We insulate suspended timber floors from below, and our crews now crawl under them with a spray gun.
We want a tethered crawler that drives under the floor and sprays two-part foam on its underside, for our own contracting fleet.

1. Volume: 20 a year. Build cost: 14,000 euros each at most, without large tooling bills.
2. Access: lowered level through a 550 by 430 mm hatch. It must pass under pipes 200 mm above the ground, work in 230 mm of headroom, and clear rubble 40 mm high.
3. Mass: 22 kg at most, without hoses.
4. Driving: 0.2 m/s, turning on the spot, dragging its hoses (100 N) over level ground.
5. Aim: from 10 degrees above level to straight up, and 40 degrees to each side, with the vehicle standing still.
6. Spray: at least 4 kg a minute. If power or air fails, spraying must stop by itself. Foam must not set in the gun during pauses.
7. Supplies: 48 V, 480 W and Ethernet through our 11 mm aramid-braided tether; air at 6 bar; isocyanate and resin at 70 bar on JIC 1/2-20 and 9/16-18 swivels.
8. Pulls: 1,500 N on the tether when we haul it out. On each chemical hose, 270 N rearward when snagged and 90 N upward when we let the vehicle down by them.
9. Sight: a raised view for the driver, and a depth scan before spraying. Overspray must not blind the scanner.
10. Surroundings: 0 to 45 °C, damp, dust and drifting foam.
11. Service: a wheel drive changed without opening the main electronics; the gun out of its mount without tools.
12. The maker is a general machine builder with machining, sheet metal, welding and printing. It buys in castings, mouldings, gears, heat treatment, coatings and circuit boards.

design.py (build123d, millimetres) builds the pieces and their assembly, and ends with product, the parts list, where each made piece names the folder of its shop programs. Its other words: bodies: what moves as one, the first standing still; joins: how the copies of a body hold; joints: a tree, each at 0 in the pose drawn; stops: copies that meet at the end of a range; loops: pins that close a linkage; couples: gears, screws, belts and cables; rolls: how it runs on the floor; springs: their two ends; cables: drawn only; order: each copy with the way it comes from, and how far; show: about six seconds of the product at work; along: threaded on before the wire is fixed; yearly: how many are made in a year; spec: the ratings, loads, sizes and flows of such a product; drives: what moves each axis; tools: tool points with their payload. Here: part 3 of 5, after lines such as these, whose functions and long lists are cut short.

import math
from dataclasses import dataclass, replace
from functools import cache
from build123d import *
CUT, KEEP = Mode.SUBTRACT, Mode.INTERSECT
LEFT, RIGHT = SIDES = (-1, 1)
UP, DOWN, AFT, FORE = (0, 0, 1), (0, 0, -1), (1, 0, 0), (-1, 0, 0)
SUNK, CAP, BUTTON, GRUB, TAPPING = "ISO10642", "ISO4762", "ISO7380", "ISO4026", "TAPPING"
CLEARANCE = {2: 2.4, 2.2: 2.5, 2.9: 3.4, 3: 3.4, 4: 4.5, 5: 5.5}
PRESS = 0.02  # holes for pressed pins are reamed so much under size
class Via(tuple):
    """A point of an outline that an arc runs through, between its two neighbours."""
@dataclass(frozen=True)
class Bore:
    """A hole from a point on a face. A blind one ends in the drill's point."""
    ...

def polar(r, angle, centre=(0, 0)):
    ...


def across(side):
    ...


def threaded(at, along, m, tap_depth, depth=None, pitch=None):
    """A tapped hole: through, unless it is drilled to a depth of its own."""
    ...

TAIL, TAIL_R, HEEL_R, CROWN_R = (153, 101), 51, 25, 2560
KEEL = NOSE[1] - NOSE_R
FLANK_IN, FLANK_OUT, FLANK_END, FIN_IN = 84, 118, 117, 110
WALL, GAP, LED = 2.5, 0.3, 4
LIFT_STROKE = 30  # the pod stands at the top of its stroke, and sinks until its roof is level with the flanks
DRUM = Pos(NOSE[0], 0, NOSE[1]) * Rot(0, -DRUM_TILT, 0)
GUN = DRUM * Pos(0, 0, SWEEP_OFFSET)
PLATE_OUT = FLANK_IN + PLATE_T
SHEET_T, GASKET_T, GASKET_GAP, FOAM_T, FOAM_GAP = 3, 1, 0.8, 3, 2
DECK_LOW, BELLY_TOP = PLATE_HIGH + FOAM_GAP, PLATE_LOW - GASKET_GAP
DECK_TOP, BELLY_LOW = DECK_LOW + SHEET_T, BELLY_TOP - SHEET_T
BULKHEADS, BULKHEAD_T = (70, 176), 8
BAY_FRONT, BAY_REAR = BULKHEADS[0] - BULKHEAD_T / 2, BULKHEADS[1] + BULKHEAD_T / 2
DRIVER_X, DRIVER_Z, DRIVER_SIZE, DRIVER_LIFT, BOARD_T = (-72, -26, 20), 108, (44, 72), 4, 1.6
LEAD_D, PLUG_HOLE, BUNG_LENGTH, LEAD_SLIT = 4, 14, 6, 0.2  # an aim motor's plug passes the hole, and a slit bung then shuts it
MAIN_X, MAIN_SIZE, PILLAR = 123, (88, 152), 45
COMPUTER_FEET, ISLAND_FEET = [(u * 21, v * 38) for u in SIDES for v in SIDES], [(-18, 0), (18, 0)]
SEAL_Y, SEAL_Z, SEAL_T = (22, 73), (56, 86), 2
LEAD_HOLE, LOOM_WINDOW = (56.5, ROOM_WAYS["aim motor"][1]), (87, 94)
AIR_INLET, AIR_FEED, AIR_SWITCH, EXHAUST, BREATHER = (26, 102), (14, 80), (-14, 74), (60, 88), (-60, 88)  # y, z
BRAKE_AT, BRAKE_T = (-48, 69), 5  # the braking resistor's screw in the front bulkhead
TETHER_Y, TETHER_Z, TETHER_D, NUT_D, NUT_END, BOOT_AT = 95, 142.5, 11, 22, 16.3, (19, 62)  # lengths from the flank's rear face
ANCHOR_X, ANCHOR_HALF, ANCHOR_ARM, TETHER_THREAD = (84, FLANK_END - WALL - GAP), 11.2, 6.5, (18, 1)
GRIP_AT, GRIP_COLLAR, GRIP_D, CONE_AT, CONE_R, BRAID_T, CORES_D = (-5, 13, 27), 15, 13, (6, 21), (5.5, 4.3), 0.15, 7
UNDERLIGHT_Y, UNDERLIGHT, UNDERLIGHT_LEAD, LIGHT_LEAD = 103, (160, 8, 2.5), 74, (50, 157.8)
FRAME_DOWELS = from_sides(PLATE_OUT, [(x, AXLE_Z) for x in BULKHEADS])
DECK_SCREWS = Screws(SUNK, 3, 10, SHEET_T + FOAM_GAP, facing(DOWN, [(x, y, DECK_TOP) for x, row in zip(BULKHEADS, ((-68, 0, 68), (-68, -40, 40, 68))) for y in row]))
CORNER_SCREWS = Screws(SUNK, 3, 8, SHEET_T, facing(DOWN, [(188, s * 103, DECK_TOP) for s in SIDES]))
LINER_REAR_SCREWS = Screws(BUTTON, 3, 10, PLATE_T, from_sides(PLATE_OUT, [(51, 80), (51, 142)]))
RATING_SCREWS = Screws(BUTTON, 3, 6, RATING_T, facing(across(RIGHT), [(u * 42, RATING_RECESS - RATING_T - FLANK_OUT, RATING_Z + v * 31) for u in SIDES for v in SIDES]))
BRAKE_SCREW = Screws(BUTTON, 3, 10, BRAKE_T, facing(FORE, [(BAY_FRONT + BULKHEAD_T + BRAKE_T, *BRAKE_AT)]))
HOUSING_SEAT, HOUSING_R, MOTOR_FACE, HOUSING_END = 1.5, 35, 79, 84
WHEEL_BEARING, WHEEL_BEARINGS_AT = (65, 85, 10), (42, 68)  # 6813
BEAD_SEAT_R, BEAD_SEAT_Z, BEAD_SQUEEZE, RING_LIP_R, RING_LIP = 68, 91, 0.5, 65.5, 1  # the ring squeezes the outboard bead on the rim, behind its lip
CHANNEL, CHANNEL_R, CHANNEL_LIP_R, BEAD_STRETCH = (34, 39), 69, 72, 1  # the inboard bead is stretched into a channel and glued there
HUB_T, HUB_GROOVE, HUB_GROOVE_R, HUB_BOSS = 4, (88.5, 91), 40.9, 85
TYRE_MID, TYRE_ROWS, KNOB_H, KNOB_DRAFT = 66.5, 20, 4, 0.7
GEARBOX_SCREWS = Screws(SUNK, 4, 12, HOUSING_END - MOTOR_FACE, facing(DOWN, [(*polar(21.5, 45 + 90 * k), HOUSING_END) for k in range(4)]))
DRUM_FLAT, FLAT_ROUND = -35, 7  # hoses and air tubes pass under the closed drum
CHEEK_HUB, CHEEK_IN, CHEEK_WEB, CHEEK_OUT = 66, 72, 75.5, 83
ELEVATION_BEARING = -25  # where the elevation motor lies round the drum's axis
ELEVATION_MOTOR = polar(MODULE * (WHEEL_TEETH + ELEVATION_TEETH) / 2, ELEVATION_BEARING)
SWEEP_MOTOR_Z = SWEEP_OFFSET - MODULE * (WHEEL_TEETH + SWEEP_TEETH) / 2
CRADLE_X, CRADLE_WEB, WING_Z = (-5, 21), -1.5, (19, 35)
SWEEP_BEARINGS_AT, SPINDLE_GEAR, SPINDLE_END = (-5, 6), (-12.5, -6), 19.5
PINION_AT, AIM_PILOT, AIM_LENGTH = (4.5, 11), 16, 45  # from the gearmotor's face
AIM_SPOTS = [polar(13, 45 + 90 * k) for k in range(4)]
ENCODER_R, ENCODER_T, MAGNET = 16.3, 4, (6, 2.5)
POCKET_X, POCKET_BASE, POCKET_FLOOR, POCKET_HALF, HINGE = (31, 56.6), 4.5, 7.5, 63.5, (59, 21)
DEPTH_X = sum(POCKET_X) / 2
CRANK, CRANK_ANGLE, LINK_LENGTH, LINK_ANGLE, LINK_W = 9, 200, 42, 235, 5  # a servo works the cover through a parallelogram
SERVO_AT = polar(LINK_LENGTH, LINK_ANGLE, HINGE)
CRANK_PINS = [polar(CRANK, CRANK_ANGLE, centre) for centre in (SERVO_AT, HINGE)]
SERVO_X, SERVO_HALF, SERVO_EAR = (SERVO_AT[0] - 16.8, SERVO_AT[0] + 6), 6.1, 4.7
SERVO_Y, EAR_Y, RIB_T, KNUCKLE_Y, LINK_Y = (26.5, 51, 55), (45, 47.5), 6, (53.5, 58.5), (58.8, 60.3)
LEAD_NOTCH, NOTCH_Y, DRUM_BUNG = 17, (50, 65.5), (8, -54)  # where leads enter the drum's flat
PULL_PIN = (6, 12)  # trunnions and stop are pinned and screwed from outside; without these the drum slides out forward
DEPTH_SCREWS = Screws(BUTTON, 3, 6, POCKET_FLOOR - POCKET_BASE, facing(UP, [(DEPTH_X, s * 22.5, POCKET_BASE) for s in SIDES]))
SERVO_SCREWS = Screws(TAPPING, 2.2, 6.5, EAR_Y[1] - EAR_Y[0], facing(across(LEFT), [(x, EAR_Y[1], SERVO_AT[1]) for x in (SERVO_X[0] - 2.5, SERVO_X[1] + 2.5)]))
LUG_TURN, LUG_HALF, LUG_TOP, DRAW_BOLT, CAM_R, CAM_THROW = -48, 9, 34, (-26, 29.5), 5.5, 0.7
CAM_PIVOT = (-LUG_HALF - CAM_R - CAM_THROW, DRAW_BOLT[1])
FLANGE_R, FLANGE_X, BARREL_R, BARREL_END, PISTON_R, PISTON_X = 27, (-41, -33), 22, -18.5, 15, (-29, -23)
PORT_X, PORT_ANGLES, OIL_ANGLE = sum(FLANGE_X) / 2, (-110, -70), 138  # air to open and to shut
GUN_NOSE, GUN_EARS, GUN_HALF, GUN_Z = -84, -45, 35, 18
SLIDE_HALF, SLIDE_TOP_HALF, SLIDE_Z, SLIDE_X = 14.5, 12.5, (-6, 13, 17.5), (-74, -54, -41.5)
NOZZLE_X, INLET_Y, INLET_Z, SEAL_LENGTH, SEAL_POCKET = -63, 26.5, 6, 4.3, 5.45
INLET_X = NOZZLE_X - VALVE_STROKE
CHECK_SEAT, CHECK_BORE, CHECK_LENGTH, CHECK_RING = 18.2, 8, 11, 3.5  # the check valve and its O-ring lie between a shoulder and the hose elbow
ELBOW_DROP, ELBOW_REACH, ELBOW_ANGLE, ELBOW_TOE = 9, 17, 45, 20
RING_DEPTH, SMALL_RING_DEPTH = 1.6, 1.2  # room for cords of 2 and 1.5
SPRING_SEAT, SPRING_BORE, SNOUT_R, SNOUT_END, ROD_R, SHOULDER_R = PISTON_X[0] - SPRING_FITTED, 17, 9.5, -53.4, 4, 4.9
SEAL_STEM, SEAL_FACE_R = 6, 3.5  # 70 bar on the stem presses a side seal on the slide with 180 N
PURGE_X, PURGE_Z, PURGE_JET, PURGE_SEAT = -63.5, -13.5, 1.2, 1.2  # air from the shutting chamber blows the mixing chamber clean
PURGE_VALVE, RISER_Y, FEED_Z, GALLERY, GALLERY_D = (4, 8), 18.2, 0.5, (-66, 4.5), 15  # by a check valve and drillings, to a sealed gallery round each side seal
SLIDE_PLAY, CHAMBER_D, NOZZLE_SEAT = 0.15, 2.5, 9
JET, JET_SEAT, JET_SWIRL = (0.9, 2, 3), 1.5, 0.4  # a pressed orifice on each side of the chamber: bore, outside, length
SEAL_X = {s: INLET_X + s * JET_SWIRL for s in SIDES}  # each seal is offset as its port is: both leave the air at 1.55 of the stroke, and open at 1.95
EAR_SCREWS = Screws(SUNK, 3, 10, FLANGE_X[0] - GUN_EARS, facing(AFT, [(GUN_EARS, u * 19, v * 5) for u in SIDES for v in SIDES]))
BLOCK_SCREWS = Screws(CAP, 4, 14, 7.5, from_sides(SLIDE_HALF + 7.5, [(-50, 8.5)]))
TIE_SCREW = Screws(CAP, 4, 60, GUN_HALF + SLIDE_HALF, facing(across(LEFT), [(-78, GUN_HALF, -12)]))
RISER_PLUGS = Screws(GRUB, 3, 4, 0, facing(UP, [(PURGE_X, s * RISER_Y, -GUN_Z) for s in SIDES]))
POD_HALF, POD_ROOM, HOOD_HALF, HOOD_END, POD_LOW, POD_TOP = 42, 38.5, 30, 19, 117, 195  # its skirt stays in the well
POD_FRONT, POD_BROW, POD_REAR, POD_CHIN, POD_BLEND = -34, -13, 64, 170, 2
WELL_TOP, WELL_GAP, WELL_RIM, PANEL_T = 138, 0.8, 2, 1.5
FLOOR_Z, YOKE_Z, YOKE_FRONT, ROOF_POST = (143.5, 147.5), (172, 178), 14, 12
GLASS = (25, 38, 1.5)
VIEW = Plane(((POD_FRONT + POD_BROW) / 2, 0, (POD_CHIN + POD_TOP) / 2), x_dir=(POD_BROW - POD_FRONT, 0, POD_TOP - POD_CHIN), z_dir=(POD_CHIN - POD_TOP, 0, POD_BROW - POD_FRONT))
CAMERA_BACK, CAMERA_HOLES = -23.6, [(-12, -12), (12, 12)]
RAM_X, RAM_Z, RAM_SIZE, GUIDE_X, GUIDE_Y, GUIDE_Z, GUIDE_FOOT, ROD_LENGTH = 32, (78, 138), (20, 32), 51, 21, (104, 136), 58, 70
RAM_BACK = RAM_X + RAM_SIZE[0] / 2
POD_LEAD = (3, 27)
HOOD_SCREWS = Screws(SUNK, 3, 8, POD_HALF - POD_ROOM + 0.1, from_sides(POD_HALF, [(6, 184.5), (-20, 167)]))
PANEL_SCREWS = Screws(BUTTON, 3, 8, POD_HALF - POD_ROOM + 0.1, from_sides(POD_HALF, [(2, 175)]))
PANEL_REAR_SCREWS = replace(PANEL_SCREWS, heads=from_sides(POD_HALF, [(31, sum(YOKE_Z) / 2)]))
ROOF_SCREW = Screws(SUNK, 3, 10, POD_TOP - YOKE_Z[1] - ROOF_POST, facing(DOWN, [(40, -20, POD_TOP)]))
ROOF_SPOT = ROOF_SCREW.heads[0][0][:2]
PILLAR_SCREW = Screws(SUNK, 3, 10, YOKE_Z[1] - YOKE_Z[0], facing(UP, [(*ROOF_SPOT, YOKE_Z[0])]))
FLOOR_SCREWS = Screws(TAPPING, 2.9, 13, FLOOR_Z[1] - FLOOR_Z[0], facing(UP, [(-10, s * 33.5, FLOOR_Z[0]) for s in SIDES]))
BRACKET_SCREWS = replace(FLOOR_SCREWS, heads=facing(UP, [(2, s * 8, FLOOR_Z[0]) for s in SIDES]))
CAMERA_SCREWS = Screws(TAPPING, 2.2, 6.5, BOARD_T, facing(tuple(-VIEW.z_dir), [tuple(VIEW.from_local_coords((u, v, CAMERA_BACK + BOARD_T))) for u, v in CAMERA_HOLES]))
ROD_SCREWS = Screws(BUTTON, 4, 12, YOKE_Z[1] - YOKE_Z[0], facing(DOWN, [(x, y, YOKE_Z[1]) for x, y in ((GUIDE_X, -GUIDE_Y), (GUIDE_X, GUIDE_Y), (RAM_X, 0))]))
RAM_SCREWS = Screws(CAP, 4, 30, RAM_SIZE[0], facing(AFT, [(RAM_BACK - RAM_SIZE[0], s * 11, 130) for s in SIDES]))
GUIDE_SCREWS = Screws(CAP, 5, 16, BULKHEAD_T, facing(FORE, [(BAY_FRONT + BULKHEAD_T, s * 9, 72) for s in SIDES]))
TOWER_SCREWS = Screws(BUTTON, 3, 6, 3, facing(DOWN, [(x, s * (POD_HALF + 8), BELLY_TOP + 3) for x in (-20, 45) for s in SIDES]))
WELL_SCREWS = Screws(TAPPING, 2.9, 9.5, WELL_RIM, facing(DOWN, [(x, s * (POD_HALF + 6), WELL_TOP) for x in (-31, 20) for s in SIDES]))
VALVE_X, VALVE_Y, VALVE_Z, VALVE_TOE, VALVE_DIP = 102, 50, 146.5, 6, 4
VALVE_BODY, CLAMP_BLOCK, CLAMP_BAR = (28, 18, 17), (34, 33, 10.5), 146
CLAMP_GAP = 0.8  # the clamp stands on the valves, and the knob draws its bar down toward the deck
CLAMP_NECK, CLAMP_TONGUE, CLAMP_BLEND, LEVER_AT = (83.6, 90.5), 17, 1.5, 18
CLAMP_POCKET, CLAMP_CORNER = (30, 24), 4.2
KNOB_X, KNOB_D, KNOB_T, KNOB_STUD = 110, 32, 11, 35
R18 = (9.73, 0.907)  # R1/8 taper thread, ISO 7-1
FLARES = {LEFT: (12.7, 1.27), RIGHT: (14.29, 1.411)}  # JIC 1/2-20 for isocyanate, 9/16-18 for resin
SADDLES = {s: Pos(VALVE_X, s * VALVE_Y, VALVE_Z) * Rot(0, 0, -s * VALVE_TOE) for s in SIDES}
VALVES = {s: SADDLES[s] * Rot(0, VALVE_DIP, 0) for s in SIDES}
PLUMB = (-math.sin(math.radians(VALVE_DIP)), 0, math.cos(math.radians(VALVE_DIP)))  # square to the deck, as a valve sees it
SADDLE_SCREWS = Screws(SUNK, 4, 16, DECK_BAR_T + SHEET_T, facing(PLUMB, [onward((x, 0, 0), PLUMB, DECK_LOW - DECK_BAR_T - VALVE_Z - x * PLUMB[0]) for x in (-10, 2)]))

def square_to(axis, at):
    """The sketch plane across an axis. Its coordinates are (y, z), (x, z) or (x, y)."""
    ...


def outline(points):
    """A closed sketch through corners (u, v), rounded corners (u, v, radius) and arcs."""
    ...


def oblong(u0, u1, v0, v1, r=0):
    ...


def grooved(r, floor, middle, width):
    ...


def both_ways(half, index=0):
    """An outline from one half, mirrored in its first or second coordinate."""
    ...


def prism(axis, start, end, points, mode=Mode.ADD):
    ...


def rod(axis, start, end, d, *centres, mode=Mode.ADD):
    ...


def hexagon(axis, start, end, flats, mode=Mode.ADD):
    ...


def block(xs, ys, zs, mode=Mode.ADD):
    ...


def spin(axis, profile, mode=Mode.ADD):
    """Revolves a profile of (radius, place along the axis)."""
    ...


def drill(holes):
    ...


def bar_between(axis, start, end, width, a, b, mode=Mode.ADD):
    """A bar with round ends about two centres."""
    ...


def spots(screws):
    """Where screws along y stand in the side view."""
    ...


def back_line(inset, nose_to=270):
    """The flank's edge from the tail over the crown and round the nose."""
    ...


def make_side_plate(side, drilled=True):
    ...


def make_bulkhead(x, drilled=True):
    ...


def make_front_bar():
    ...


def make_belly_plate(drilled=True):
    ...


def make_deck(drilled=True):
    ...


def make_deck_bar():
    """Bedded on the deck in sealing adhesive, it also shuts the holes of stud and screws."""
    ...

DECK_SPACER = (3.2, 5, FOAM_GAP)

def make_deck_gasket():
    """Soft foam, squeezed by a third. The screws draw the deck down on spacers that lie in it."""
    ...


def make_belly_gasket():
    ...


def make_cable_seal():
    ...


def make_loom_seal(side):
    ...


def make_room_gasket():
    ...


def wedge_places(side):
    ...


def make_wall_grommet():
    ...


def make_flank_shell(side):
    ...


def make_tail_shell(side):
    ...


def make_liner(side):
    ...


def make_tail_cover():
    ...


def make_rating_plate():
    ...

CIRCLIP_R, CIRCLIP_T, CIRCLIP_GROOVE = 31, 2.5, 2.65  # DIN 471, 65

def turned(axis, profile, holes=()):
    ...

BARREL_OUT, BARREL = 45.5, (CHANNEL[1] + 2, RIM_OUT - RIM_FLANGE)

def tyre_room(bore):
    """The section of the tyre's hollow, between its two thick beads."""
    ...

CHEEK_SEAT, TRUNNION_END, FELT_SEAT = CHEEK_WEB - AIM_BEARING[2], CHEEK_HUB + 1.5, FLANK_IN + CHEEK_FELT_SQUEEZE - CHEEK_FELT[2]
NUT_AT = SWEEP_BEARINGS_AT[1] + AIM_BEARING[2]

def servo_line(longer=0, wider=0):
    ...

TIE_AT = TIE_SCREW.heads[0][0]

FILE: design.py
GUN_BODY_HOLES = EAR_SCREWS.clear() + BLOCK_SCREWS.tapped() + [Bore((TIE_AT[0], SLIDE_HALF, TIE_AT[2]), across(LEFT), CLEARANCE[4], 2 * SLIDE_HALF)]
GUN_BODY_HOLES += [Bore((FLANGE_X[0] - PURGE_SEAT, 0, PURGE_Z), FORE, 3, FLANGE_X[0] - PURGE_X + 0.5, blind=True)] + [Bore((PURGE_X, s * SLIDE_HALF, PURGE_Z), across(-s), 2.5, SLIDE_HALF) for s in SIDES]
GUN_BODY_HOLES += [Bore((FLANGE_X[0] - PURGE_SEAT, 0, PURGE_Z), FORE, PURGE_VALVE[0] - PRESS, PURGE_VALVE[1], blind=True, ream=True)]
GUN_BODY_SEATS = [(2 * SNOUT_R, FLANGE_X[0] - SNOUT_END + 0.4, 0), (SEAL_STEM, PURGE_SEAT, PURGE_Z)]  # for the cylinder's snout and the purge air's O-ring


def make_gun_body(drilled=True):
    bed = SLIDE_Z[0] - SLIDE_PLAY
    with BuildPart() as body:
        prism("Y", -SLIDE_HALF, SLIDE_HALF, [(GUN_NOSE, -GUN_Z), (FLANGE_X[0], -GUN_Z), (FLANGE_X[0], SLIDE_Z[1] - 0.2), (SLIDE_X[1] + 0.5, SLIDE_Z[1] - 0.2), (SLIDE_X[1] + 0.5, bed), (GUN_NOSE, bed)])
        block((GUN_EARS, FLANGE_X[0]), (-24, 24), (-GUN_Z, SLIDE_Z[1] - 0.2))
        for d, depth, z in GUN_BODY_SEATS * drilled:
            rod("X", FLANGE_X[0] - depth, FLANGE_X[0], d, (0, z), mode=CUT)
        drill(GUN_BODY_HOLES * drilled)
    return body.part


def side_block_holes(side):
    port = (INLET_X, side * INLET_Y)
    holes = [Bore((*port, GUN_Z), DOWN, 6, 2 * GUN_Z), threaded((*port, GUN_Z), DOWN, 10, 7.5, 9.5, 1), threaded((*port, -GUN_Z), UP, 10, 8.5, 10.2, 1),
             Bore((*port, -GUN_Z), UP, CHECK_BORE, CHECK_SEAT, blind=True, ream=True), Bore((SEAL_X[side], side * (SLIDE_HALF + SEAL_POCKET), INLET_Z), across(side), 2.5, 6)]
    holes += [Bore((PURGE_X, side * (SLIDE_HALF + PURGE_SEAT), z), across(side), 2, RISER_Y - SLIDE_HALF - PURGE_SEAT, blind=True) for z in (PURGE_Z, FEED_Z)]
    holes += [replace(riser, depth=GUN_Z + FEED_Z + 0.3) for riser in RISER_PLUGS.on(side).tapped()]
    return holes + BLOCK_SCREWS.on(side).clear() + (TIE_SCREW.tapped() if side == LEFT else TIE_SCREW.clear(GUN_HALF - SLIDE_HALF))


def make_side_block(side, drilled=True):
    rear = GUN_EARS - GAP
    with BuildPart() as cheek:
        prism("Y", side * (SLIDE_TOP_HALF + GAP), side * GUN_HALF, [(GUN_NOSE, -GUN_Z, 1), (rear, -GUN_Z), (rear, GUN_Z), (-76, GUN_Z), (GUN_NOSE, 7)])
        block((-90, 0), (0, side * SLIDE_HALF), (-GUN_Z, SLIDE_Z[1] + SLIDE_PLAY), CUT)
        prism("Y", side * (SLIDE_HALF + BLOCK_SCREWS.grip), side * GUN_HALF, [(-58, 25), (-58, 2, 4), (-40, 2), (-40, 25)], CUT)
        rod("Y", 0, side * (SLIDE_HALF + SEAL_POCKET), SEAL_STEM, (SEAL_X[side], INLET_Z), mode=CUT)
        rod("Y", 0, side * (SLIDE_HALF + PURGE_SEAT), SEAL_STEM, (PURGE_X, PURGE_Z), mode=CUT)  # seats of the purge air's O-rings
        rod("Y", 0, side * (SLIDE_HALF + PURGE_SEAT), GALLERY_D, GALLERY, mode=CUT)
        drill(side_block_holes(side) * drilled)
    return cheek.part


SLIDE_FLANK = SLIDE_HALF - 0.05
JET_PORTS = [Bore((NOZZLE_X + s * JET_SWIRL, s * SLIDE_FLANK, INLET_Z), across(-s), JET[1] - PRESS, SLIDE_FLANK - JET_SEAT, blind=True, ream=True) for s in SIDES]
NOZZLE_HOLE = threaded((NOZZLE_X, 0, SLIDE_Z[2]), DOWN, 5, 7.7, NOZZLE_SEAT)
SLIDE_HOLES = [threaded((SLIDE_X[1], 0, 0), FORE, 5, 8.5, 10.5), NOZZLE_HOLE, Bore(NOZZLE_HOLE.at, DOWN, CHAMBER_D, SLIDE_Z[2] - INLET_Z + 0.8, blind=True),
               *[replace(port, d=1.8, depth=port.depth + 0.5, ream=False) for port in JET_PORTS], *JET_PORTS,
               *[replace(port, d=JET[1] + 0.1, depth=port.depth - JET[2] - 0.5, ream=False) for port in JET_PORTS],  # the orifices pass the hard skin freely, and seat in the soft core
               *[Bore((x, 0, SLIDE_Z[2]), DOWN, 2.5, SLIDE_Z[2] - SLIDE_Z[1]) for x in (-51, -45.5)]]


def make_mixing_slide(drilled=True, stock=0):
    (nose, heel, tail), (low, step, top) = SLIDE_X, SLIDE_Z
    with BuildPart() as slide:
        block((nose, heel), (-SLIDE_FLANK - stock, SLIDE_FLANK + stock), (low, step))
        prism("Z", step, top, [(nose, -SLIDE_TOP_HALF), (tail, -SLIDE_TOP_HALF, 2), (tail, SLIDE_TOP_HALF, 2), (nose, SLIDE_TOP_HALF)])
        drill(SLIDE_HOLES * drilled)
    return slide.part


STEM_R, SEAL_HEAD = SEAL_STEM / 2 - 0.03, 1
SIDE_SEAL_PROFILE = [(1, 0), (SEAL_FACE_R, 0), (SEAL_FACE_R + 0.2, 0.2), (SEAL_FACE_R + 0.2, SEAL_HEAD), (STEM_R, SEAL_HEAD), (STEM_R, SEAL_LENGTH - 0.3), (STEM_R - 0.2, SEAL_LENGTH), (1, SEAL_LENGTH)]
NOZZLE_CONE = [(r, 0.6 * (r - NOZZLE_HOLE.d / 2) - NOZZLE_SEAT) for r in (CHAMBER_D / 2, 2)]  # it seats on the chamber's mouth, and keeps the foam from the thread
NOZZLE_PROFILE = [(0.75, NOZZLE_CONE[0][1] + 0.3), *NOZZLE_CONE, (2, -6.5), (2.5, -6), (2.5, -1.3), (1.9, -1.3), (1.9, 0.2), (8.2, 0.2), (8.2, 3.5), (7.7, 4), (0.75, 4)]
NOZZLE_FLATS = 14


def make_side_seal():
    return turned("Z", SIDE_SEAL_PROFILE)


def make_nozzle():
    with BuildPart() as nozzle:
        spin("Z", NOZZLE_PROFILE)
        block((-10, 10), (-NOZZLE_FLATS / 2, NOZZLE_FLATS / 2), (-10, 10), KEEP)
    return nozzle.part


# ---------------------------------------------------------------- camera pod and lift
def pod_line(inset, low):
    return [(POD_FRONT + inset, low), (POD_REAR - inset / 2, low), (POD_REAR - inset / 2, 171 - 0.3 * inset, 6), (49 - 0.3 * inset, POD_TOP - inset, 3),
            (POD_BROW + 0.47 * inset, POD_TOP - inset, 4), (POD_FRONT + inset, POD_CHIN - 0.36 * inset, 4)]


def pod_form(inset, half, low):
    """The pod with its bevelled flanks: its outside, or with an inset its room."""
    rows = [(-half, inset + 5 * (half - HOOD_HALF) / (POD_HALF - HOOD_HALF)), (-HOOD_HALF, inset)]
    rows += [(-y, more) for y, more in rows[::-1]]
    lines = [[(p[0] - inset / 2 * (p[0] > 55), *p[1:]) for p in pod_line(more, low)] for _, more in rows]
    with BuildPart(mode=Mode.PRIVATE) as form:
        loft([square_to("Y", y) * outline(line) for (y, _), line in zip(rows, lines)], ruled=True)
        if not inset:
            fillet([edge for face in form.faces().filter_by(Plane.XZ) for edge in face.edges() if edge.center().Z > low + 1], POD_BLEND)
    return form.part


@cache
def pod_skin():
    with BuildPart(mode=Mode.PRIVATE) as skin:
        add(pod_form(0, POD_HALF, POD_LOW))
        add(pod_form(WALL, POD_ROOM, POD_LOW - 1), mode=CUT)
    return skin.part


def panel_line(more=0):
    return [(-12 - more, POD_LOW - more), (53 + more, POD_LOW - more), (53 + more, 168, 5), (44 + more, 179.5 + more, 5), (-3 - more, 179.5 + more, 4), (-12 - more, 167, 5)]


def make_pod_shell():
    with BuildPart() as shell:
        add(pod_skin())
        block((-50, HOOD_END + 0.2), (-HOOD_HALF - 0.1, HOOD_HALF + 0.1), (0, 200), CUT)
        for (x, y, _), _ in FLOOR_SCREWS.heads:
            prism("X", x - 3.5, x + 3.5, [(y * 0.91, FLOOR_Z[1]), (y * 1.17, FLOOR_Z[1]), (y * 1.17, FLOOR_Z[1] + 22), (y * 0.91, FLOOR_Z[1] + 12)])
        rod("Z", YOKE_Z[1] + ROOF_POST, POD_TOP - 1, 9, ROOF_SPOT)
        for s in SIDES:
            prism("Y", s * (POD_HALF - PANEL_T), s * POD_HALF, panel_line(GAP), CUT)
        drill(HOOD_SCREWS.clear() + PANEL_SCREWS.clear() + PANEL_REAR_SCREWS.clear() + ROOF_SCREW.clear() + FLOOR_SCREWS.pilots())
    return shell.part


def make_pod_hood():
    lug_end, edge = POD_ROOM - 0.1, HOOD_HALF - 0.15
    with BuildPart() as hood:
        add(pod_skin())
        block((-50, HOOD_END), (-edge, edge), (0, 200), KEEP)
        for s in SIDES:  # lugs for the flanks' screws
            prism("Y", s * 24, s * lug_end, [(-2.5, 171, 3), (10, 171, 3), (10, 188.3, 2), (-2.5, 188.3, 2)])
            block((-2.5, 10), (s * 24, s * edge), (180, POD_TOP - 1))
            rod("Y", s * 24, s * lug_end, 8, spots(HOOD_SCREWS)[1])
            block((POD_FRONT + 1, -20), (s * 24, s * edge), (163.5, 169.5))
        extrude(VIEW * outline(oblong(-GLASS[0] / 2 - 0.5, GLASS[0] / 2 + 0.5, -GLASS[1] / 2 - 0.5, GLASS[1] / 2 + 0.5, 2.5)), GLASS[2], both=True, mode=CUT)
        extrude(VIEW * outline(oblong(2 - GLASS[0] / 2, GLASS[0] / 2 - 2, 2 - GLASS[1] / 2, GLASS[1] / 2 - 2, 2)), 2 * WALL, both=True, mode=CUT)
        drill(HOOD_SCREWS.pilots() + PANEL_SCREWS.pilots())
    return hood.part


def make_pod_panel():
    with BuildPart() as panel:
        prism("Y", -PANEL_T / 2, PANEL_T / 2, panel_line())
        rod("Y", -PANEL_T, PANEL_T, CLEARANCE[3], spots(PANEL_SCREWS)[0], spots(PANEL_REAR_SCREWS)[0], mode=CUT)
    return panel.part


FLOOR_HOLES = FLOOR_SCREWS.clear() + BRACKET_SCREWS.clear()


def make_pod_floor(drilled=True):
    half = POD_ROOM - GAP
    with BuildPart() as floor:
        prism("Z", *FLOOR_Z, both_ways([(POD_FRONT + 3, 29), (POD_FRONT + 7, half), (YOKE_FRONT - 0.5, half, 2)], 1))
        rod("Z", *FLOOR_Z, 12, POD_LEAD, mode=CUT)
        drill(FLOOR_HOLES * drilled)
    return floor.part


YOKE_HOLES = ROD_SCREWS.clear() + PILLAR_SCREW.clear() + PANEL_REAR_SCREWS.tapped()


def make_lift_yoke(drilled=True):
    half = POD_HALF - PANEL_REAR_SCREWS.grip
    with BuildPart() as yoke:
        prism("Z", *YOKE_Z, both_ways([(YOKE_FRONT, half, 2), (GUIDE_X + 2, half), (GUIDE_X + 5, 29)], 1))
        drill(YOKE_HOLES * drilled)
    return yoke.part


def make_camera_bracket():
    foot, head = [VIEW.from_local_coords((u, 0, CAMERA_BACK)) for u in (-16, 16)]
    with BuildPart() as bracket:
        prism("Y", -16, 16, [(foot.X, FLOOR_Z[1]), (head.X + 6, FLOOR_Z[1]), (head.X + 6, head.Z - 5), (head.X, head.Z), (foot.X, foot.Z)])
        extrude(VIEW.offset(CAMERA_BACK) * outline(oblong(-8, 8, -17, 17)), 3, both=True, mode=CUT)
        drill(BRACKET_SCREWS.pilots() + CAMERA_SCREWS.pilots())
    return bracket.part


GUIDE_HOLES = [Bore((GUIDE_X, s * GUIDE_Y, GUIDE_Z[1]), DOWN, 10, GUIDE_Z[1] - GUIDE_Z[0], ream=True) for s in SIDES] + RAM_SCREWS.tapped() + GUIDE_SCREWS.tapped()


def make_guide_block(drilled=True):
    """It stands off the bulkhead on a foot, so that the pod's rear wall sinks behind it."""
    foot_top, half = POD_LOW - LIFT_STROKE - 1, GUIDE_Y + 9
    with BuildPart() as guide:
        prism("X", RAM_BACK, BAY_FRONT, both_ways([(15, GUIDE_FOOT, 2), (15, foot_top), (9, GUIDE_Z[0], 4.5), (half, GUIDE_Z[0], 2), (half, GUIDE_Z[1], 2)]))
        block((2 * GUIDE_X - RAM_BACK, BAY_FRONT), (-half, half), (foot_top, GUIDE_Z[1]), CUT)
        drill(GUIDE_HOLES * drilled)
    return guide.part


GUIDE_ROD_D = 8
GUIDE_ROD_HOLES = [threaded((0, 0, 0), DOWN, 4, 8, 10)]


def make_guide_rod():
    return turned("Z", oblong(0, GUIDE_ROD_D / 2, -ROD_LENGTH, 0), GUIDE_ROD_HOLES)


def well_line(more):
    return both_ways([(POD_FRONT - more, HOOD_HALF + 0.2 * more), (POD_FRONT + 5 - 0.67 * more, POD_HALF + more), (BAY_FRONT - SEAL_T - GAP, POD_HALF + more)], 1)


def make_lift_tower():
    """The well that the pod sinks into."""
    top = WELL_TOP - WELL_RIM
    with BuildPart() as tower:
        prism("Z", BELLY_TOP, top, well_line(WELL_GAP + WALL))
        for (x, y, z), _ in TOWER_SCREWS.heads:
            prism("Z", BELLY_TOP, z, [(x - 6, y * 0.87), (x + 6, y * 0.87), (x + 6, y * 1.1, 3), (x - 6, y * 1.1, 3)])
        for (x, y, _), _ in WELL_SCREWS.heads:
            prism("X", x - 3, x + 3, [(y * 0.8, top), (y * 1.07, top), (y * 1.07, top - 11), (y * 0.8, top - 26)])
        prism("Z", BELLY_TOP, top, well_line(WELL_GAP), CUT)
        drill(TOWER_SCREWS.clear() + WELL_SCREWS.pilots())
    return tower.part


def make_well_rim():
    """It scrapes crumbs of foam off the sinking pod."""
    faces = (WELL_TOP - WELL_RIM, WELL_TOP)
    with BuildPart() as rim:
        prism("Z", *faces, well_line(WELL_GAP + WALL))
        for (x, y, _), _ in WELL_SCREWS.heads:
            bar_between("Z", *faces, 7, (x, y), (x, y * 0.8))
        prism("Z", *faces, well_line(0.5), CUT)
        drill(WELL_SCREWS.clear())
    return rim.part


# ---------------------------------------------------------------- hose valves
SEAT_HALF, SADDLE_HALF, SADDLE_LIP, FORK_TOP, FORK_GAP = VALVE_BODY[0] / 2 + 0.15, CLAMP_BLOCK[0] / 2, -5.2, 3, 10
SADDLE_HOLES = SADDLE_SCREWS.tapped(9.5)


def make_valve_saddle(slotted=True):
    """The valve lies between a lip and a fork, which takes the hose's pull into the deck."""
    foot = [(x, (DECK_TOP - VALVE_Z - x * PLUMB[0]) / PLUMB[2]) for x in (-SADDLE_HALF, SADDLE_HALF)]
    half = VALVE_BODY[1] / 2
    with BuildPart() as saddle:
        prism("Y", -half, half, [*foot, (SADDLE_HALF, FORK_TOP), (SEAT_HALF - 2, FORK_TOP), (0, SADDLE_LIP, 6), (-SADDLE_HALF, SADDLE_LIP)])
        if slotted:
            block((-SEAT_HALF, SEAT_HALF), (-half, half), (-VALVE_BODY[2] / 2, FORK_TOP), CUT)
            block((0, SADDLE_HALF), (-FORK_GAP / 2, FORK_GAP / 2), (SADDLE_LIP, FORK_TOP), CUT)
            drill(SADDLE_HOLES)
    return saddle.part


def dipped(height, x):
    """A saddle's height of the plane that lies so far over its valve's axis."""
    return (height + x * PLUMB[0]) / PLUMB[2]

def make_valve_clamp(sloped=True):
    (length, width, top), low = CLAMP_BLOCK, DECK_TOP + CLAMP_GAP - VALVE_Z
    reach, half, slot, roof = CLAMP_POCKET[0] / 2, CLAMP_POCKET[1] / 2, VALVE_BODY[1] / 2 + 0.2, VALVE_BODY[2] / 2
    with BuildPart(mode=Mode.PRIVATE) as cap:
        ends = (-length / 2, length / 2)
        prism("Y", -width / 2, width / 2, [(x, low) for x in ends] + [(x, dipped(top, x if sloped else ends[0])) for x in ends[::-1]])
        fillet([edge for edge in cap.edges() if edge.center().Z > low + 1] if sloped else cap.edges().filter_by(Axis.Z), CLAMP_BLEND)
    with BuildPart(mode=Mode.PRIVATE) as pocket:
        prism("Z", low, dipped(roof, -reach if sloped else reach), oblong(-reach, reach, -half, half, CLAMP_CORNER))
        prism("Y", -half, half, [(-length, low), (length, low), *[(x, dipped(roof, x)) for x in (length, -length)]], KEEP)
        prism("Z", low, dipped(roof, -reach), oblong(-reach, 9 - reach, -half, half, CLAMP_CORNER))  # the sloped roof runs out into a level relief
        block((-length, 0), (-slot, slot), (low, SADDLE_LIP + 2))
        block((0, length), (-slot, slot), (low, FORK_TOP))
        block((-length, length), (-FORK_GAP / 2 - 0.25, FORK_GAP / 2 + 0.25), (low, 6.3))
    with BuildPart(mode=Mode.PRIVATE) as stem:
        block((-4.5, 4.5), (0, LEVER_AT), (low, 4.5))
    with BuildPart() as clamp:
        (front, back), end = CLAMP_NECK, VALVE_Y - width / 2 + 4
        prism("Z", DECK_TOP + CLAMP_GAP, CLAMP_BAR, both_ways([(front, end), (back, end), (back, CLAMP_TONGUE, CLAMP_CORNER), (KNOB_X + 10, CLAMP_TONGUE, 5)], 1))
        add([SADDLES[s] * cap.part for s in SIDES])
        fillet([clamp.edges().filter_by(Axis.Z).sort_by_distance((back, s * (end - 3), CLAMP_BAR - 5))[0] for s in SIDES], CLAMP_CORNER)
        add([SADDLES[s] * cut for s in SIDES for cut in (pocket.part, Rot(0, 0, 90 + 90 * s) * stem.part)], mode=CUT)
        drill(CLAMP_HOLES * sloped)
    return clamp.part


CLAMP_HOLES = [Bore((KNOB_X, 0, DECK_TOP + CLAMP_GAP), UP, CLEARANCE[5], CLAMP_BAR - DECK_TOP - CLAMP_GAP)]
KNOB_PROFILE = [(0, 0), (KNOB_D / 2 - 0.5, 0), (KNOB_D / 2, 0.5), (KNOB_D / 2, KNOB_T - 0.5), (KNOB_D / 2 - 0.5, KNOB_T), (0, KNOB_T)]
KNOB_HOLES = [threaded((0, 0, KNOB_T), DOWN, 5, KNOB_T)]


def make_clamp_knob():
    return turned("Z", KNOB_PROFILE, KNOB_HOLES)


# ---------------------------------------------------------------- bought parts
HEADS = {(CAP, 2): (3.8, 2, 1.5), (CAP, 3): (5.5, 3, 2.5), (CAP, 4): (7, 4, 3), (CAP, 5): (8.5, 5, 4), (BUTTON, 3): (5.7, 1.65, 2), (BUTTON, 4): (7.6, 2.2, 2.5), (SUNK, 3): (6.72, 0, 2), (SUNK, 4): (8.96, 0, 2.5),
         (TAPPING, 2.2): (4.2, 1.83, 1.5), (TAPPING, 2.9): (5.5, 2.4, 2), (GRUB, 3): (3, 0, 1.5), (GRUB, 5): (5, 0, 2.5)}  # across, high, key


@cache
def standard_screw(standard, m, length):
    d, high, key = HEADS[standard, m]
    head = {SUNK: [(m / 2, (m - d) / 2), (d / 2, 0)], GRUB: [(m / 2, 0)],
            CAP: [(m / 2, 0), (d / 2, 0), (d / 2, 0.9 * high), (d / 2 - 0.1 * high, high)],
            BUTTON: [(m / 2, 0), (d / 2, 0), (d / 2, 0.2 * high), Via((0.39 * d, 0.66 * high)), (0.23 * d, high)],
            TAPPING: [(m / 2, 0), (d / 2, 0), (d / 2, 0.58 * high), (d / 3, high)]}[standard]
    with BuildPart() as screw:
        spin("Z", [(0, -length), (0.39 * m, -length), (m / 2, 0.11 * m - length), *head, (0, high)])
        hexagon("Z", high - (0.55 if standard == CAP else 0.4) * m, high, key, CUT)
    return screw.part


def make_screw(screws):
    return standard_screw(screws.standard, screws.m, screws.length)


def make_sleeve(bore, outside, length):
    return turned("Z", oblong(bore / 2, outside / 2, 0, length))


def make_pin(d, length):
    return turned("Z", [(0, 0), (0.4 * d, 0), (d / 2, d / 10), (d / 2, length - d / 10), (0.4 * d, length), (0, length)])


def make_pull_pin():
    with BuildPart() as pin:
        add(make_pin(*PULL_PIN))
        drill([threaded((0, 0, 0), UP, 4, 4, 5)])
    return pin.part


def make_o_ring(bore, cord):
    with BuildPart() as ring:
        Torus((bore + cord) / 2, cord / 2)
    return ring.part


def make_bearing_ring(size, outer):
    bore, outside, width = size
    race = bore + 0.325 * (outside - bore)
    back, seat, edge = (race / 2 + 0.05, outside / 2, -0.3) if outer else (race / 2, bore / 2, 0.3)
    return turned("Z", [(back, 0), (seat + edge, 0), (seat, 0.3), (seat, width - 0.3), (seat + edge, width), (back, width)])


def make_insert():
    return turned("Z", oblong(1.5, 2, -4, 0))


def make_grommet(hole, depth):
    bore, grip, flange = hole / 2 - 1.2, hole / 2 + 0.2, hole / 2 + 1.5
    return turned("Z", [(bore, -depth), (grip, -depth), (grip, 0), (flange, 0), (flange, 1), (bore, 1)])


def make_lip_seal():
    r = WHEEL_BEARING[1] / 2 + 0.15  # with the press allowance of DIN 3760
    return turned("Z", [(HOUSING_R, 0), (r, 0), (r, 8), (r - 2, 8), (r - 2, 2), (HOUSING_R + 2, 2), (HOUSING_R + 2, 6), (HOUSING_R, 6)])


def make_circlip():
    with BuildPart() as clip:
        spin("Z", oblong(CIRCLIP_R, HOUSING_R + 0.5, 0, CIRCLIP_T))
        block((0, 40), (-3, 3), (0, CIRCLIP_T), CUT)
        rod("Z", 0, CIRCLIP_T, 2.5, polar(33.6, 10), polar(33.6, -10), mode=CUT)
    return clip.part


def make_tyre_foam():
    with BuildPart() as foam:
        spin("Z", tyre_room(BARREL_OUT))
        for r, z, s in zip((CHANNEL_LIP_R, BEAD_SEAT_R), BARREL, SIDES):
            rod("Z", z - TYRE_MID, s * TYRE_MID, 2 * (r + GAP), mode=CUT)
    return foam.part


WHEEL_KEY = ((3.5, 7.5), (-1.99, 1.99), (HUB_BOSS + 1, HUB_BOSS + 13))
PINION_KEY = ((2.8, 4.8), (-0.99, 0.99), (PINION_AT[0], PINION_AT[0] + 6))
AIM_MOTOR_HOLES = [threaded((*spot, 0), DOWN, 3, 6, 7) for spot in AIM_SPOTS]


def make_wheel_motor():
    back, gearbox = 2, MOTOR_FACE - 50
    return turned("Z", [(0, back), (20.5, back), (21.5, back + 1), (21.5, gearbox - 4), (24, gearbox - 4), (24, gearbox), (26, gearbox), (26, MOTOR_FACE - 0.6), (25.4, MOTOR_FACE), (15.97, MOTOR_FACE),
                        (15.97, MOTOR_FACE + 3), (6.03, MOTOR_FACE + 3), (6.03, MOTOR_FACE - 14), (0, MOTOR_FACE - 14)], GEARBOX_SCREWS.tapped())


def make_aim_motor():
    return turned("Z", [(0, -AIM_LENGTH), (14, -AIM_LENGTH), (15, 1 - AIM_LENGTH), (15, -30), (16, -30), (16, 0), (AIM_PILOT / 2 - 0.02, 0), (AIM_PILOT / 2 - 0.02, 2.5), (4.03, 2.5), (4.03, -9), (0, -9)], AIM_MOTOR_HOLES)


def make_keyed_shaft(d, start, end, key):
    with BuildPart() as shaft:
        rod("Z", start, end, d - 0.04)
        block(*key, CUT)
    return shaft.part


def make_box(xs, ys, zs):
    with BuildPart() as box:
        block(xs, ys, zs)
    return box.part


def make_encoder():
    with BuildPart() as encoder:
        rod("Z", 0, 2, 37)
        block((-11, 11), (-11, 11), (2, ENCODER_T))
        rod("Z", 0, 2, CLEARANCE[2], (-ENCODER_R, 0), (ENCODER_R, 0), mode=CUT)
    return encoder.part


def make_spindle_nut():
    with BuildPart() as nut:
        spin("X", [(6, NUT_AT), (9.4, NUT_AT), (10.5, NUT_AT + 1), (10.5, NUT_AT + 6), (6, NUT_AT + 6)])
        block((NUT_AT + 4, NUT_AT + 6), (-11, 11), (-1.5, 1.5), CUT)
    return nut.part


def make_depth_camera():
    with BuildPart() as camera:
        with BuildSketch(Plane.XY.offset(POCKET_FLOOR)):
            with Locations((DEPTH_X, 0)):
                SlotOverall(90, 25, rotation=90)
        extrude(amount=25)
        chamfer(camera.edges().group_by(Axis.Z)[-1], 2)
        rod("Z", POCKET_FLOOR + 24.4, POCKET_FLOOR + 25, 9, *[(DEPTH_X, y) for y in (-32, -17, 11, 33)], mode=CUT)
        drill(DEPTH_SCREWS.tapped())
    return camera.part


def make_servo():
    foot, top, gear = SERVO_Y
    with BuildPart() as servo:
        prism("Y", foot, top, servo_line())
        prism("Y", *EAR_Y, servo_line(SERVO_EAR))
        rod("Y", top, gear, 11.6, SERVO_AT)
        rod("Y", top - 4, gear, 4.86, SERVO_AT, mode=CUT)
        drill(SERVO_SCREWS.clear())
    return servo.part


def make_servo_horn():  # with the splined shaft that it is screwed on
    faces = (KNUCKLE_Y[1] - 2.5, KNUCKLE_Y[1])
    with BuildPart() as horn:
        rod("Y", SERVO_Y[1] - 3.9, faces[1], 4.8, SERVO_AT)
        rod("Y", SERVO_Y[2] + 0.2, faces[1], 7, SERVO_AT)
        bar_between("Y", *faces, LINK_W, SERVO_AT, CRANK_PINS[0])
        rod("Y", *faces, 2 - PRESS, CRANK_PINS[0], mode=CUT)
    return horn.part


def make_link_pin():
    return turned("Z", [(0, -6), (0.8, -6), (1, -5.6), (1, 0), (1.75, 0), Via((1.1, 0.95)), (0, 1.3)])


def make_brake_resistor():
    (y, z), back = BRAKE_AT, BAY_FRONT + BULKHEAD_T
    with BuildPart() as resistor:
        block((back, back + BRAKE_T), (y - 8, y + 8), (z - 5.5, z + 15.5))
        drill(BRAKE_SCREW.clear())
    return resistor.part


def make_drive_camera():
    face = CAMERA_BACK + BOARD_T
    with BuildPart() as camera:
        prism("Z", CAMERA_BACK, face, oblong(-15, 15, -15, 15, 2))
        block((-8, 8), (-8, 8), (face, face + 5))
        spin("Z", [(0, face), (6, face), (6, -9), (8.5, -9), (8.5, -5.5), (7, -5.5), Via((3.7, -4)), (0, -3.5)])
        rod("Z", CAMERA_BACK, face, CLEARANCE[2.2], *CAMERA_HOLES, mode=CUT)
    return camera.part


def make_window():
    with BuildPart() as pane:
        prism("Z", -GLASS[2], 0, oblong(-GLASS[0] / 2, GLASS[0] / 2, -GLASS[1] / 2, GLASS[1] / 2, 2))
    return pane.part


def make_light_strip():
    with BuildPart() as strip:
        prism("Y", -LED / 2, LED / 2, back_line(0, 249) + back_line(LED - 0.05, 249)[::-1])
        block((TAIL[0], 250), (-LED, LED), (0, TAIL[1] + 1), CUT)
    return strip.part


def feet(places):
    return [threaded((*spot, 0), UP, 3, 6, 7) for spot in places]


def make_computer():
    """It lies with its heat spreader down. Four bosses set the thermal pad's squeeze."""
    with BuildPart() as computer:
        prism("Z", GASKET_GAP, 9, oblong(-26, 26, -43.5, 43.5, 3))
        rod("Z", 0, GASKET_GAP, 7, *COMPUTER_FEET)
        block((-22.5, 22.5), (-42, 28), (9, 17))
        block((-24, 24), (30, 43.5), (9, 23))
        drill(feet(COMPUTER_FEET))
    return computer.part


def make_valve_island():
    with BuildPart() as island:
        block((-24, 24), (-19, 19), (0, 20))
        for y in (-10, 10):
            block((-28, 30), (y - 5, y + 5), (20, 37))
        drill(feet(ISLAND_FEET))
    return island.part


PILLAR_HOLES = [threaded((0, 0, 0), UP, 3, 8, 9), threaded((0, 0, PILLAR), DOWN, 3, 8, 9)]
ROOF_POST_HOLES = [threaded((0, 0, 0), UP, 3, ROOF_POST)]


def make_pillar(length, holes):
    with BuildPart() as pillar:
        hexagon("Z", 0, length, 5.5)
        drill(holes)
    return pillar.part


RAM_PORTS = [threaded((RAM_X, RAM_SIZE[1] / 2, z), across(LEFT), 5, 4, 5) for z in (RAM_Z[0] + 9, RAM_Z[1] - 17)]
RAM_PISTON = (RAM_Z[0] + 6, RAM_Z[0] + 16)
RAM_ROD_HOLES = [threaded((RAM_X, 0, YOKE_Z[0]), DOWN, 4, 8, 9)]


def make_lift_cylinder():
    with BuildPart() as cylinder:
        prism("Z", *RAM_Z, oblong(RAM_BACK - RAM_SIZE[0], RAM_BACK, -RAM_SIZE[1] / 2, RAM_SIZE[1] / 2, 1))
        rod("Z", RAM_PISTON[0], RAM_PISTON[1] + LIFT_STROKE, 16, (RAM_X, 0), mode=CUT)
        rod("Z", RAM_PISTON[0], RAM_Z[1], 8.1, (RAM_X, 0), mode=CUT)
        drill(RAM_SCREWS.clear() + RAM_PORTS)
    return cylinder.part


def make_lift_rod():
    with BuildPart() as ram:
        rod("Z", RAM_PISTON[0] + LIFT_STROKE, RAM_PISTON[1] + LIFT_STROKE, 15.9, (RAM_X, 0))
        rod("Z", RAM_PISTON[1] + LIFT_STROKE, YOKE_Z[0], 8, (RAM_X, 0))
        drill(RAM_ROD_HOLES)
    return ram.part


def make_fitting(steps, bore, socket=None, outlet=None):
    """A fitting along z. Steps are (from, to, size); a size in a list is a hexagon. A socket is a female thread, an outlet makes it an elbow."""
    with BuildPart() as fitting:
        for start, end, size in steps:
            if isinstance(size, list):
                with BuildPart(mode=Mode.PRIVATE) as nut:
                    hexagon("Z", start, end, size[0])
                    r, edge = size[0] / 2, 0.06 * size[0]
                    spin("Z", [(0, start), (r - 0.2, start), (1.2 * r, start + edge), (1.2 * r, end - edge), (r - 0.2, end), (0, end)], KEEP)
                add(nut.part)
            else:
                rod("Z", start, end, size)
        if outlet:
            at, d, length = outlet
            rod("X", 0, length, d, (0, at))
            rod("X", 0, length, 0.9 * bore, (0, at), mode=CUT)
        if bore:
            rod("Z", steps[0][0], outlet[0] + bore / 2 if outlet else steps[-1][1], bore, mode=CUT)
        if socket:
            rod("Z", *socket, mode=CUT)
    return fitting.part


ELBOW_WAY = (math.sin(math.radians(ELBOW_ANGLE)), 0, math.cos(math.radians(ELBOW_ANGLE)))


def make_hose_elbow():
    knee = (0, 0, ELBOW_DROP)
    with BuildPart() as elbow:
        add(make_fitting([(-7, 0, 10), (0, 4, [12])], 0))
        spin("Z", [(0, 4), (5, 4), (5, ELBOW_DROP), Via(polar(5, 45, knee[1:])), (0, ELBOW_DROP + 5)])
        with BuildSketch(Plane(knee, z_dir=ELBOW_WAY)):
            Circle(4.25)
        extrude(amount=ELBOW_REACH)
        drill([Bore((0, 0, -7), UP, 3.5, ELBOW_DROP + 8, blind=True), Bore(knee, ELBOW_WAY, 3, ELBOW_REACH)])
    return elbow.part


def make_check_valve():
    r = CHECK_BORE / 2 - 0.03
    return turned("Z", [(1.5, 0), (r, 0), *grooved(r, CHECK_BORE / 2 - SMALL_RING_DEPTH, CHECK_RING, 2), (r, CHECK_LENGTH), (1.5, CHECK_LENGTH)])


def make_port_plug():
    with BuildPart() as plug:
        spin("Z", [(0, -6), (4.5, -6), (5, -5.5), (5, 0), (0, 0)])
        hexagon("Z", -4, 0, 5, CUT)
    return plug.part


VALVE_END, PORT_DEPTH, NECK_AT, FLARE_AT, HOSE_AT, TAIL_AT = VALVE_BODY[0] / 2, 6.5, 18, (41, 51), 72, 50
VALVE_PORTS = [threaded((s * VALVE_END, 0, 0), (-s, 0, 0), R18[0], PORT_DEPTH + 1.5, pitch=R18[1]) for s in SIDES]


def make_ball_valve():
    with BuildPart() as valve:
        Box(*VALVE_BODY)
        rod("Y", 0, LEVER_AT, 8.5)
        rod("X", -VALVE_END, VALVE_END, 4.5, mode=CUT)
        rod("Y", -5, LEVER_AT, 6.6, mode=CUT)
        drill(VALVE_PORTS)
    return valve.part


def make_valve_lever():
    with BuildPart() as lever:
        spin("Y", [(0, -4.9), (3.27, -4.9), (3.27, LEVER_AT), (8, LEVER_AT), (8, LEVER_AT + 8, 2), (0, LEVER_AT + 8)])
        prism("Y", LEVER_AT + 1, LEVER_AT + 7, [(0, -5.5), (27, -4.5, 3), (27, 4.5, 3), (0, 5.5)])
        rod("X", -5, 5, 4.5, mode=CUT)
    return lever.part


def make_flare_adapter(side):
    return make_fitting([(VALVE_END - PORT_DEPTH, NECK_AT, R18[0]), (NECK_AT, 28, 14), (28, 35, [17]), (35, FLARE_AT[1], FLARES[side][0])], 5)


def make_hose_swivel(side):
    return make_fitting([(FLARE_AT[0], 46, 17.5), (46, 57, [19]), (57, 62, 12), (62, HOSE_AT, [17]), (HOSE_AT, HOSE_AT + 3, 16)], 6, socket=(*FLARE_AT, FLARES[side][0]))


def make_cam_lever():
    (x, z), cam = DRAW_BOLT, (-LUG_HALF - CAM_R, DRAW_BOLT[1])
    with BuildPart() as lever:
        rod("X", x - 6, x + 6, 2 * CAM_R, cam)
        prism("X", x - 4, x + 4, [polar(36, 120), Via(polar(31.5, 160)), (*polar(32.5, 208), 1), (*polar(29, 208), 1), Via(polar(27.3, 160)), polar(28, 120)])
        rod("X", x - 6, x + 6, 6.06, CAM_PIVOT, mode=CUT)
        block((x - 2.2, x + 2.2), (CAM_PIVOT[0] - 2.2, 0), (z - 2.2, z + 10), CUT)
    return lever.part


def make_cam_stud():
    with BuildPart() as stud:
        rod("X", DRAW_BOLT[0] - 6, DRAW_BOLT[0] + 6, 6, CAM_PIVOT)
        rod("Y", CAM_PIVOT[0], LUG_HALF + 6, 4, DRAW_BOLT)
    return stud.part


SOCKET_AT, PLUG_NOSE, PLUG_END = (ANCHOR_X[0] - FLANK_END, -25), 10, GRIP_AT[0] + 6
SWITCH_LENGTH = 18
INLET_VALVE, INLET_STUD = 20, 5  # the non-return valve's length carries the air coupling out through the tail cover


def make_tether_boot():
    (start, end), seat = BOOT_AT, GRIP_D / 2 - 0.4
    return turned("Z", [(seat, start), (11.5, start), (12, start + 1), (12, start + 10), (7, end - 2), (6.5, end), (TETHER_D / 2, end), (TETHER_D / 2, GRIP_AT[2]), (seat, GRIP_AT[2])])


# ---------------------------------------------------------------- places
def stand(at, way, x_dir=None):
    return Plane(at, x_dir=x_dir, z_dir=way).location


def copies(piece, places):
    return [place * piece for place in places]


def screwed(screws, *frames):
    return copies(make_screw(screws), [frame * place for frame in frames or [Location()] for place in screws.places()])


def lifted(frames, *heights):
    return [frame * Pos(0, 0, z) for frame in frames for z in heights]


def point(frame, *at):
    return tuple((frame * Pos(*at)).position)


def heading(frame, way):
    return tuple((frame * Pos(*way)).position - frame.position)


ELEVATION_DRIVE = DRUM * stand((ELEVATION_MOTOR[0], -CHEEK_IN, ELEVATION_MOTOR[1]), across(LEFT), AFT)
ELEVATION_PINION = ELEVATION_DRIVE * Rot(0, 0, 180 + ELEVATION_BEARING)
SWEEP_DRIVE = DRUM * stand((CRADLE_WEB, 0, SWEEP_MOTOR_Z), FORE, UP)
DRUM_BEARINGS = [DRUM * stand((0, s * CHEEK_SEAT, 0), across(s)) for s in SIDES]
SWEEP_BEARINGS = [GUN * stand((x, 0, 0), AFT) for x in SWEEP_BEARINGS_AT]
SIDE_SEALS = [GUN * stand((SEAL_X[s], s * SLIDE_FLANK, INLET_Z), across(s)) for s in SIDES]
INLETS = [GUN * stand((INLET_X, s * INLET_Y, -GUN_Z), DOWN, AFT) * Rot(0, 0, s * ELBOW_TOE) for s in SIDES]
AIR_PORTS = [GUN * stand((PORT_X, *polar(FLANGE_R, a)), (0, *polar(1, a)), AFT) * Rot(0, 0, 30) for a in PORT_ANGLES]
RESTRICTORS = [stand(port.at, across(RIGHT), DOWN) for port in RAM_PORTS]
BAY_ELBOWS = [stand((BAY_REAR - BULKHEAD_T, *spot), FORE, way) for spot, way in ((AIR_FEED, (0, *polar(1, -20))), (EXHAUST, DOWN))]
BUNGS = [stand((LEAD_HOLE[0], s * FLANK_IN, LEAD_HOLE[1]), across(s)) for s in SIDES] + [DRUM * stand((*DRUM_BUNG, DRUM_FLAT - 2), UP)]
DRIVERS = [stand((x, s * (PLATE_OUT + DRIVER_LIFT), DRIVER_Z), across(s), (-s, 0, 0)) for s in SIDES for x in DRIVER_X]
MAIN_BOARD = Pos(MAIN_X, 0, BELLY_TOP + PILLAR)
BALL_VALVES = {s: VALVES[s] * Rot(90 + 90 * s, 0, 0) for s in SIDES}
SUPPLIES = {s: VALVES[s] * stand((0, 0, 0), AFT, across(RIGHT)) for s in SIDES}
OUTLETS = {s: VALVES[s] * stand((0, 0, 0), FORE, across(RIGHT)) for s in SIDES}
TETHER = stand((FLANK_END, TETHER_Y, TETHER_Z), AFT, across(RIGHT))
REED_Z = [sum(RAM_PISTON) / 2 + rise for rise in (0, LIFT_STROKE)]
INSERTED = [("Left flank shell", RATING_SCREWS), ("Left tail shell", CORNER_SCREWS.on(LEFT)), ("Right tail shell", CORNER_SCREWS.on(RIGHT)), ("Pod hood", HOOD_SCREWS), ("Pod hood", PANEL_SCREWS),
            ("Left liner", LINER_REAR_SCREWS.on(LEFT)), ("Right liner", LINER_REAR_SCREWS.on(RIGHT))]
INSERTS = [(host, place) for host, screws in INSERTED for place in screws.places(screws.grip)]

if __name__ == "__main__":
    assembly = Compound(children=[
        make_side_plate(LEFT),  # Left side plate-1
        make_side_plate(RIGHT),  # Right side plate-1
        make_bulkhead(BULKHEADS[0]),  # Front bulkhead-1
        make_bulkhead(BULKHEADS[1]),  # Rear bulkhead-1
        make_front_bar(),  # Front bar-1
        make_belly_plate(),  # Belly plate-1
        make_belly_gasket(),  # Belly gasket-1
        make_deck(),  # Deck-1
        make_deck_gasket(),  # Deck gasket-1
        make_deck_bar(),  # Deck bar-1
        *copies(make_sleeve(*DECK_SPACER), DECK_SCREWS.places(DECK_SCREWS.grip)),  # Deck spacer
        make_cable_seal(),  # Cable grommet-1
        make_loom_seal(LEFT),  # Left loom grommet-1
        make_loom_seal(RIGHT),  # Right loom grommet-1
        make_flank_shell(LEFT),  # Left flank shell-1
        make_flank_shell(RIGHT),  # Right flank shell-1
        make_tail_shell(LEFT),  # Left tail shell-1
        make_tail_shell(RIGHT),  # Right tail shell-1
        make_liner(LEFT),  # Left liner-1
        make_liner(RIGHT),  # Right liner-1
        make_tail_cover(),  # Tail cover-1
        make_rating_plate(),  # Rating plate-1
        *copies(make_light_strip(), [Pos(0, s * (FLANK_OUT - LED / 2), 0) for s in SIDES]),  # LED strip
        *copies(make_box(*[(-size / 2, size / 2) for size in UNDERLIGHT]), [Pos(0, s * UNDERLIGHT_Y, KEEL + 0.5 - UNDERLIGHT[2] / 2) for s in SIDES]),  # Floor LED strip
        *copies(make_pin(4, 12), [stand(*dowel) for dowel in FRAME_DOWELS]),  # Frame dowel
        *copies(make_insert(), [place for _, place in INSERTS]),  # Insert
        *copies(make_sleeve(LEAD_D, PLUG_HOLE + 0.4, BUNG_LENGTH), BUNGS),  # Lead grommet
        *copies(make_room_gasket(), [Pos(0, s * (PLATE_OUT + FOAM_T / 2), 0) for s in SIDES]),  # Driver gasket
        *copies(make_wall_grommet(), [plane.location for s in SIDES for plane in wedge_places(s)]),  # Wall grommet
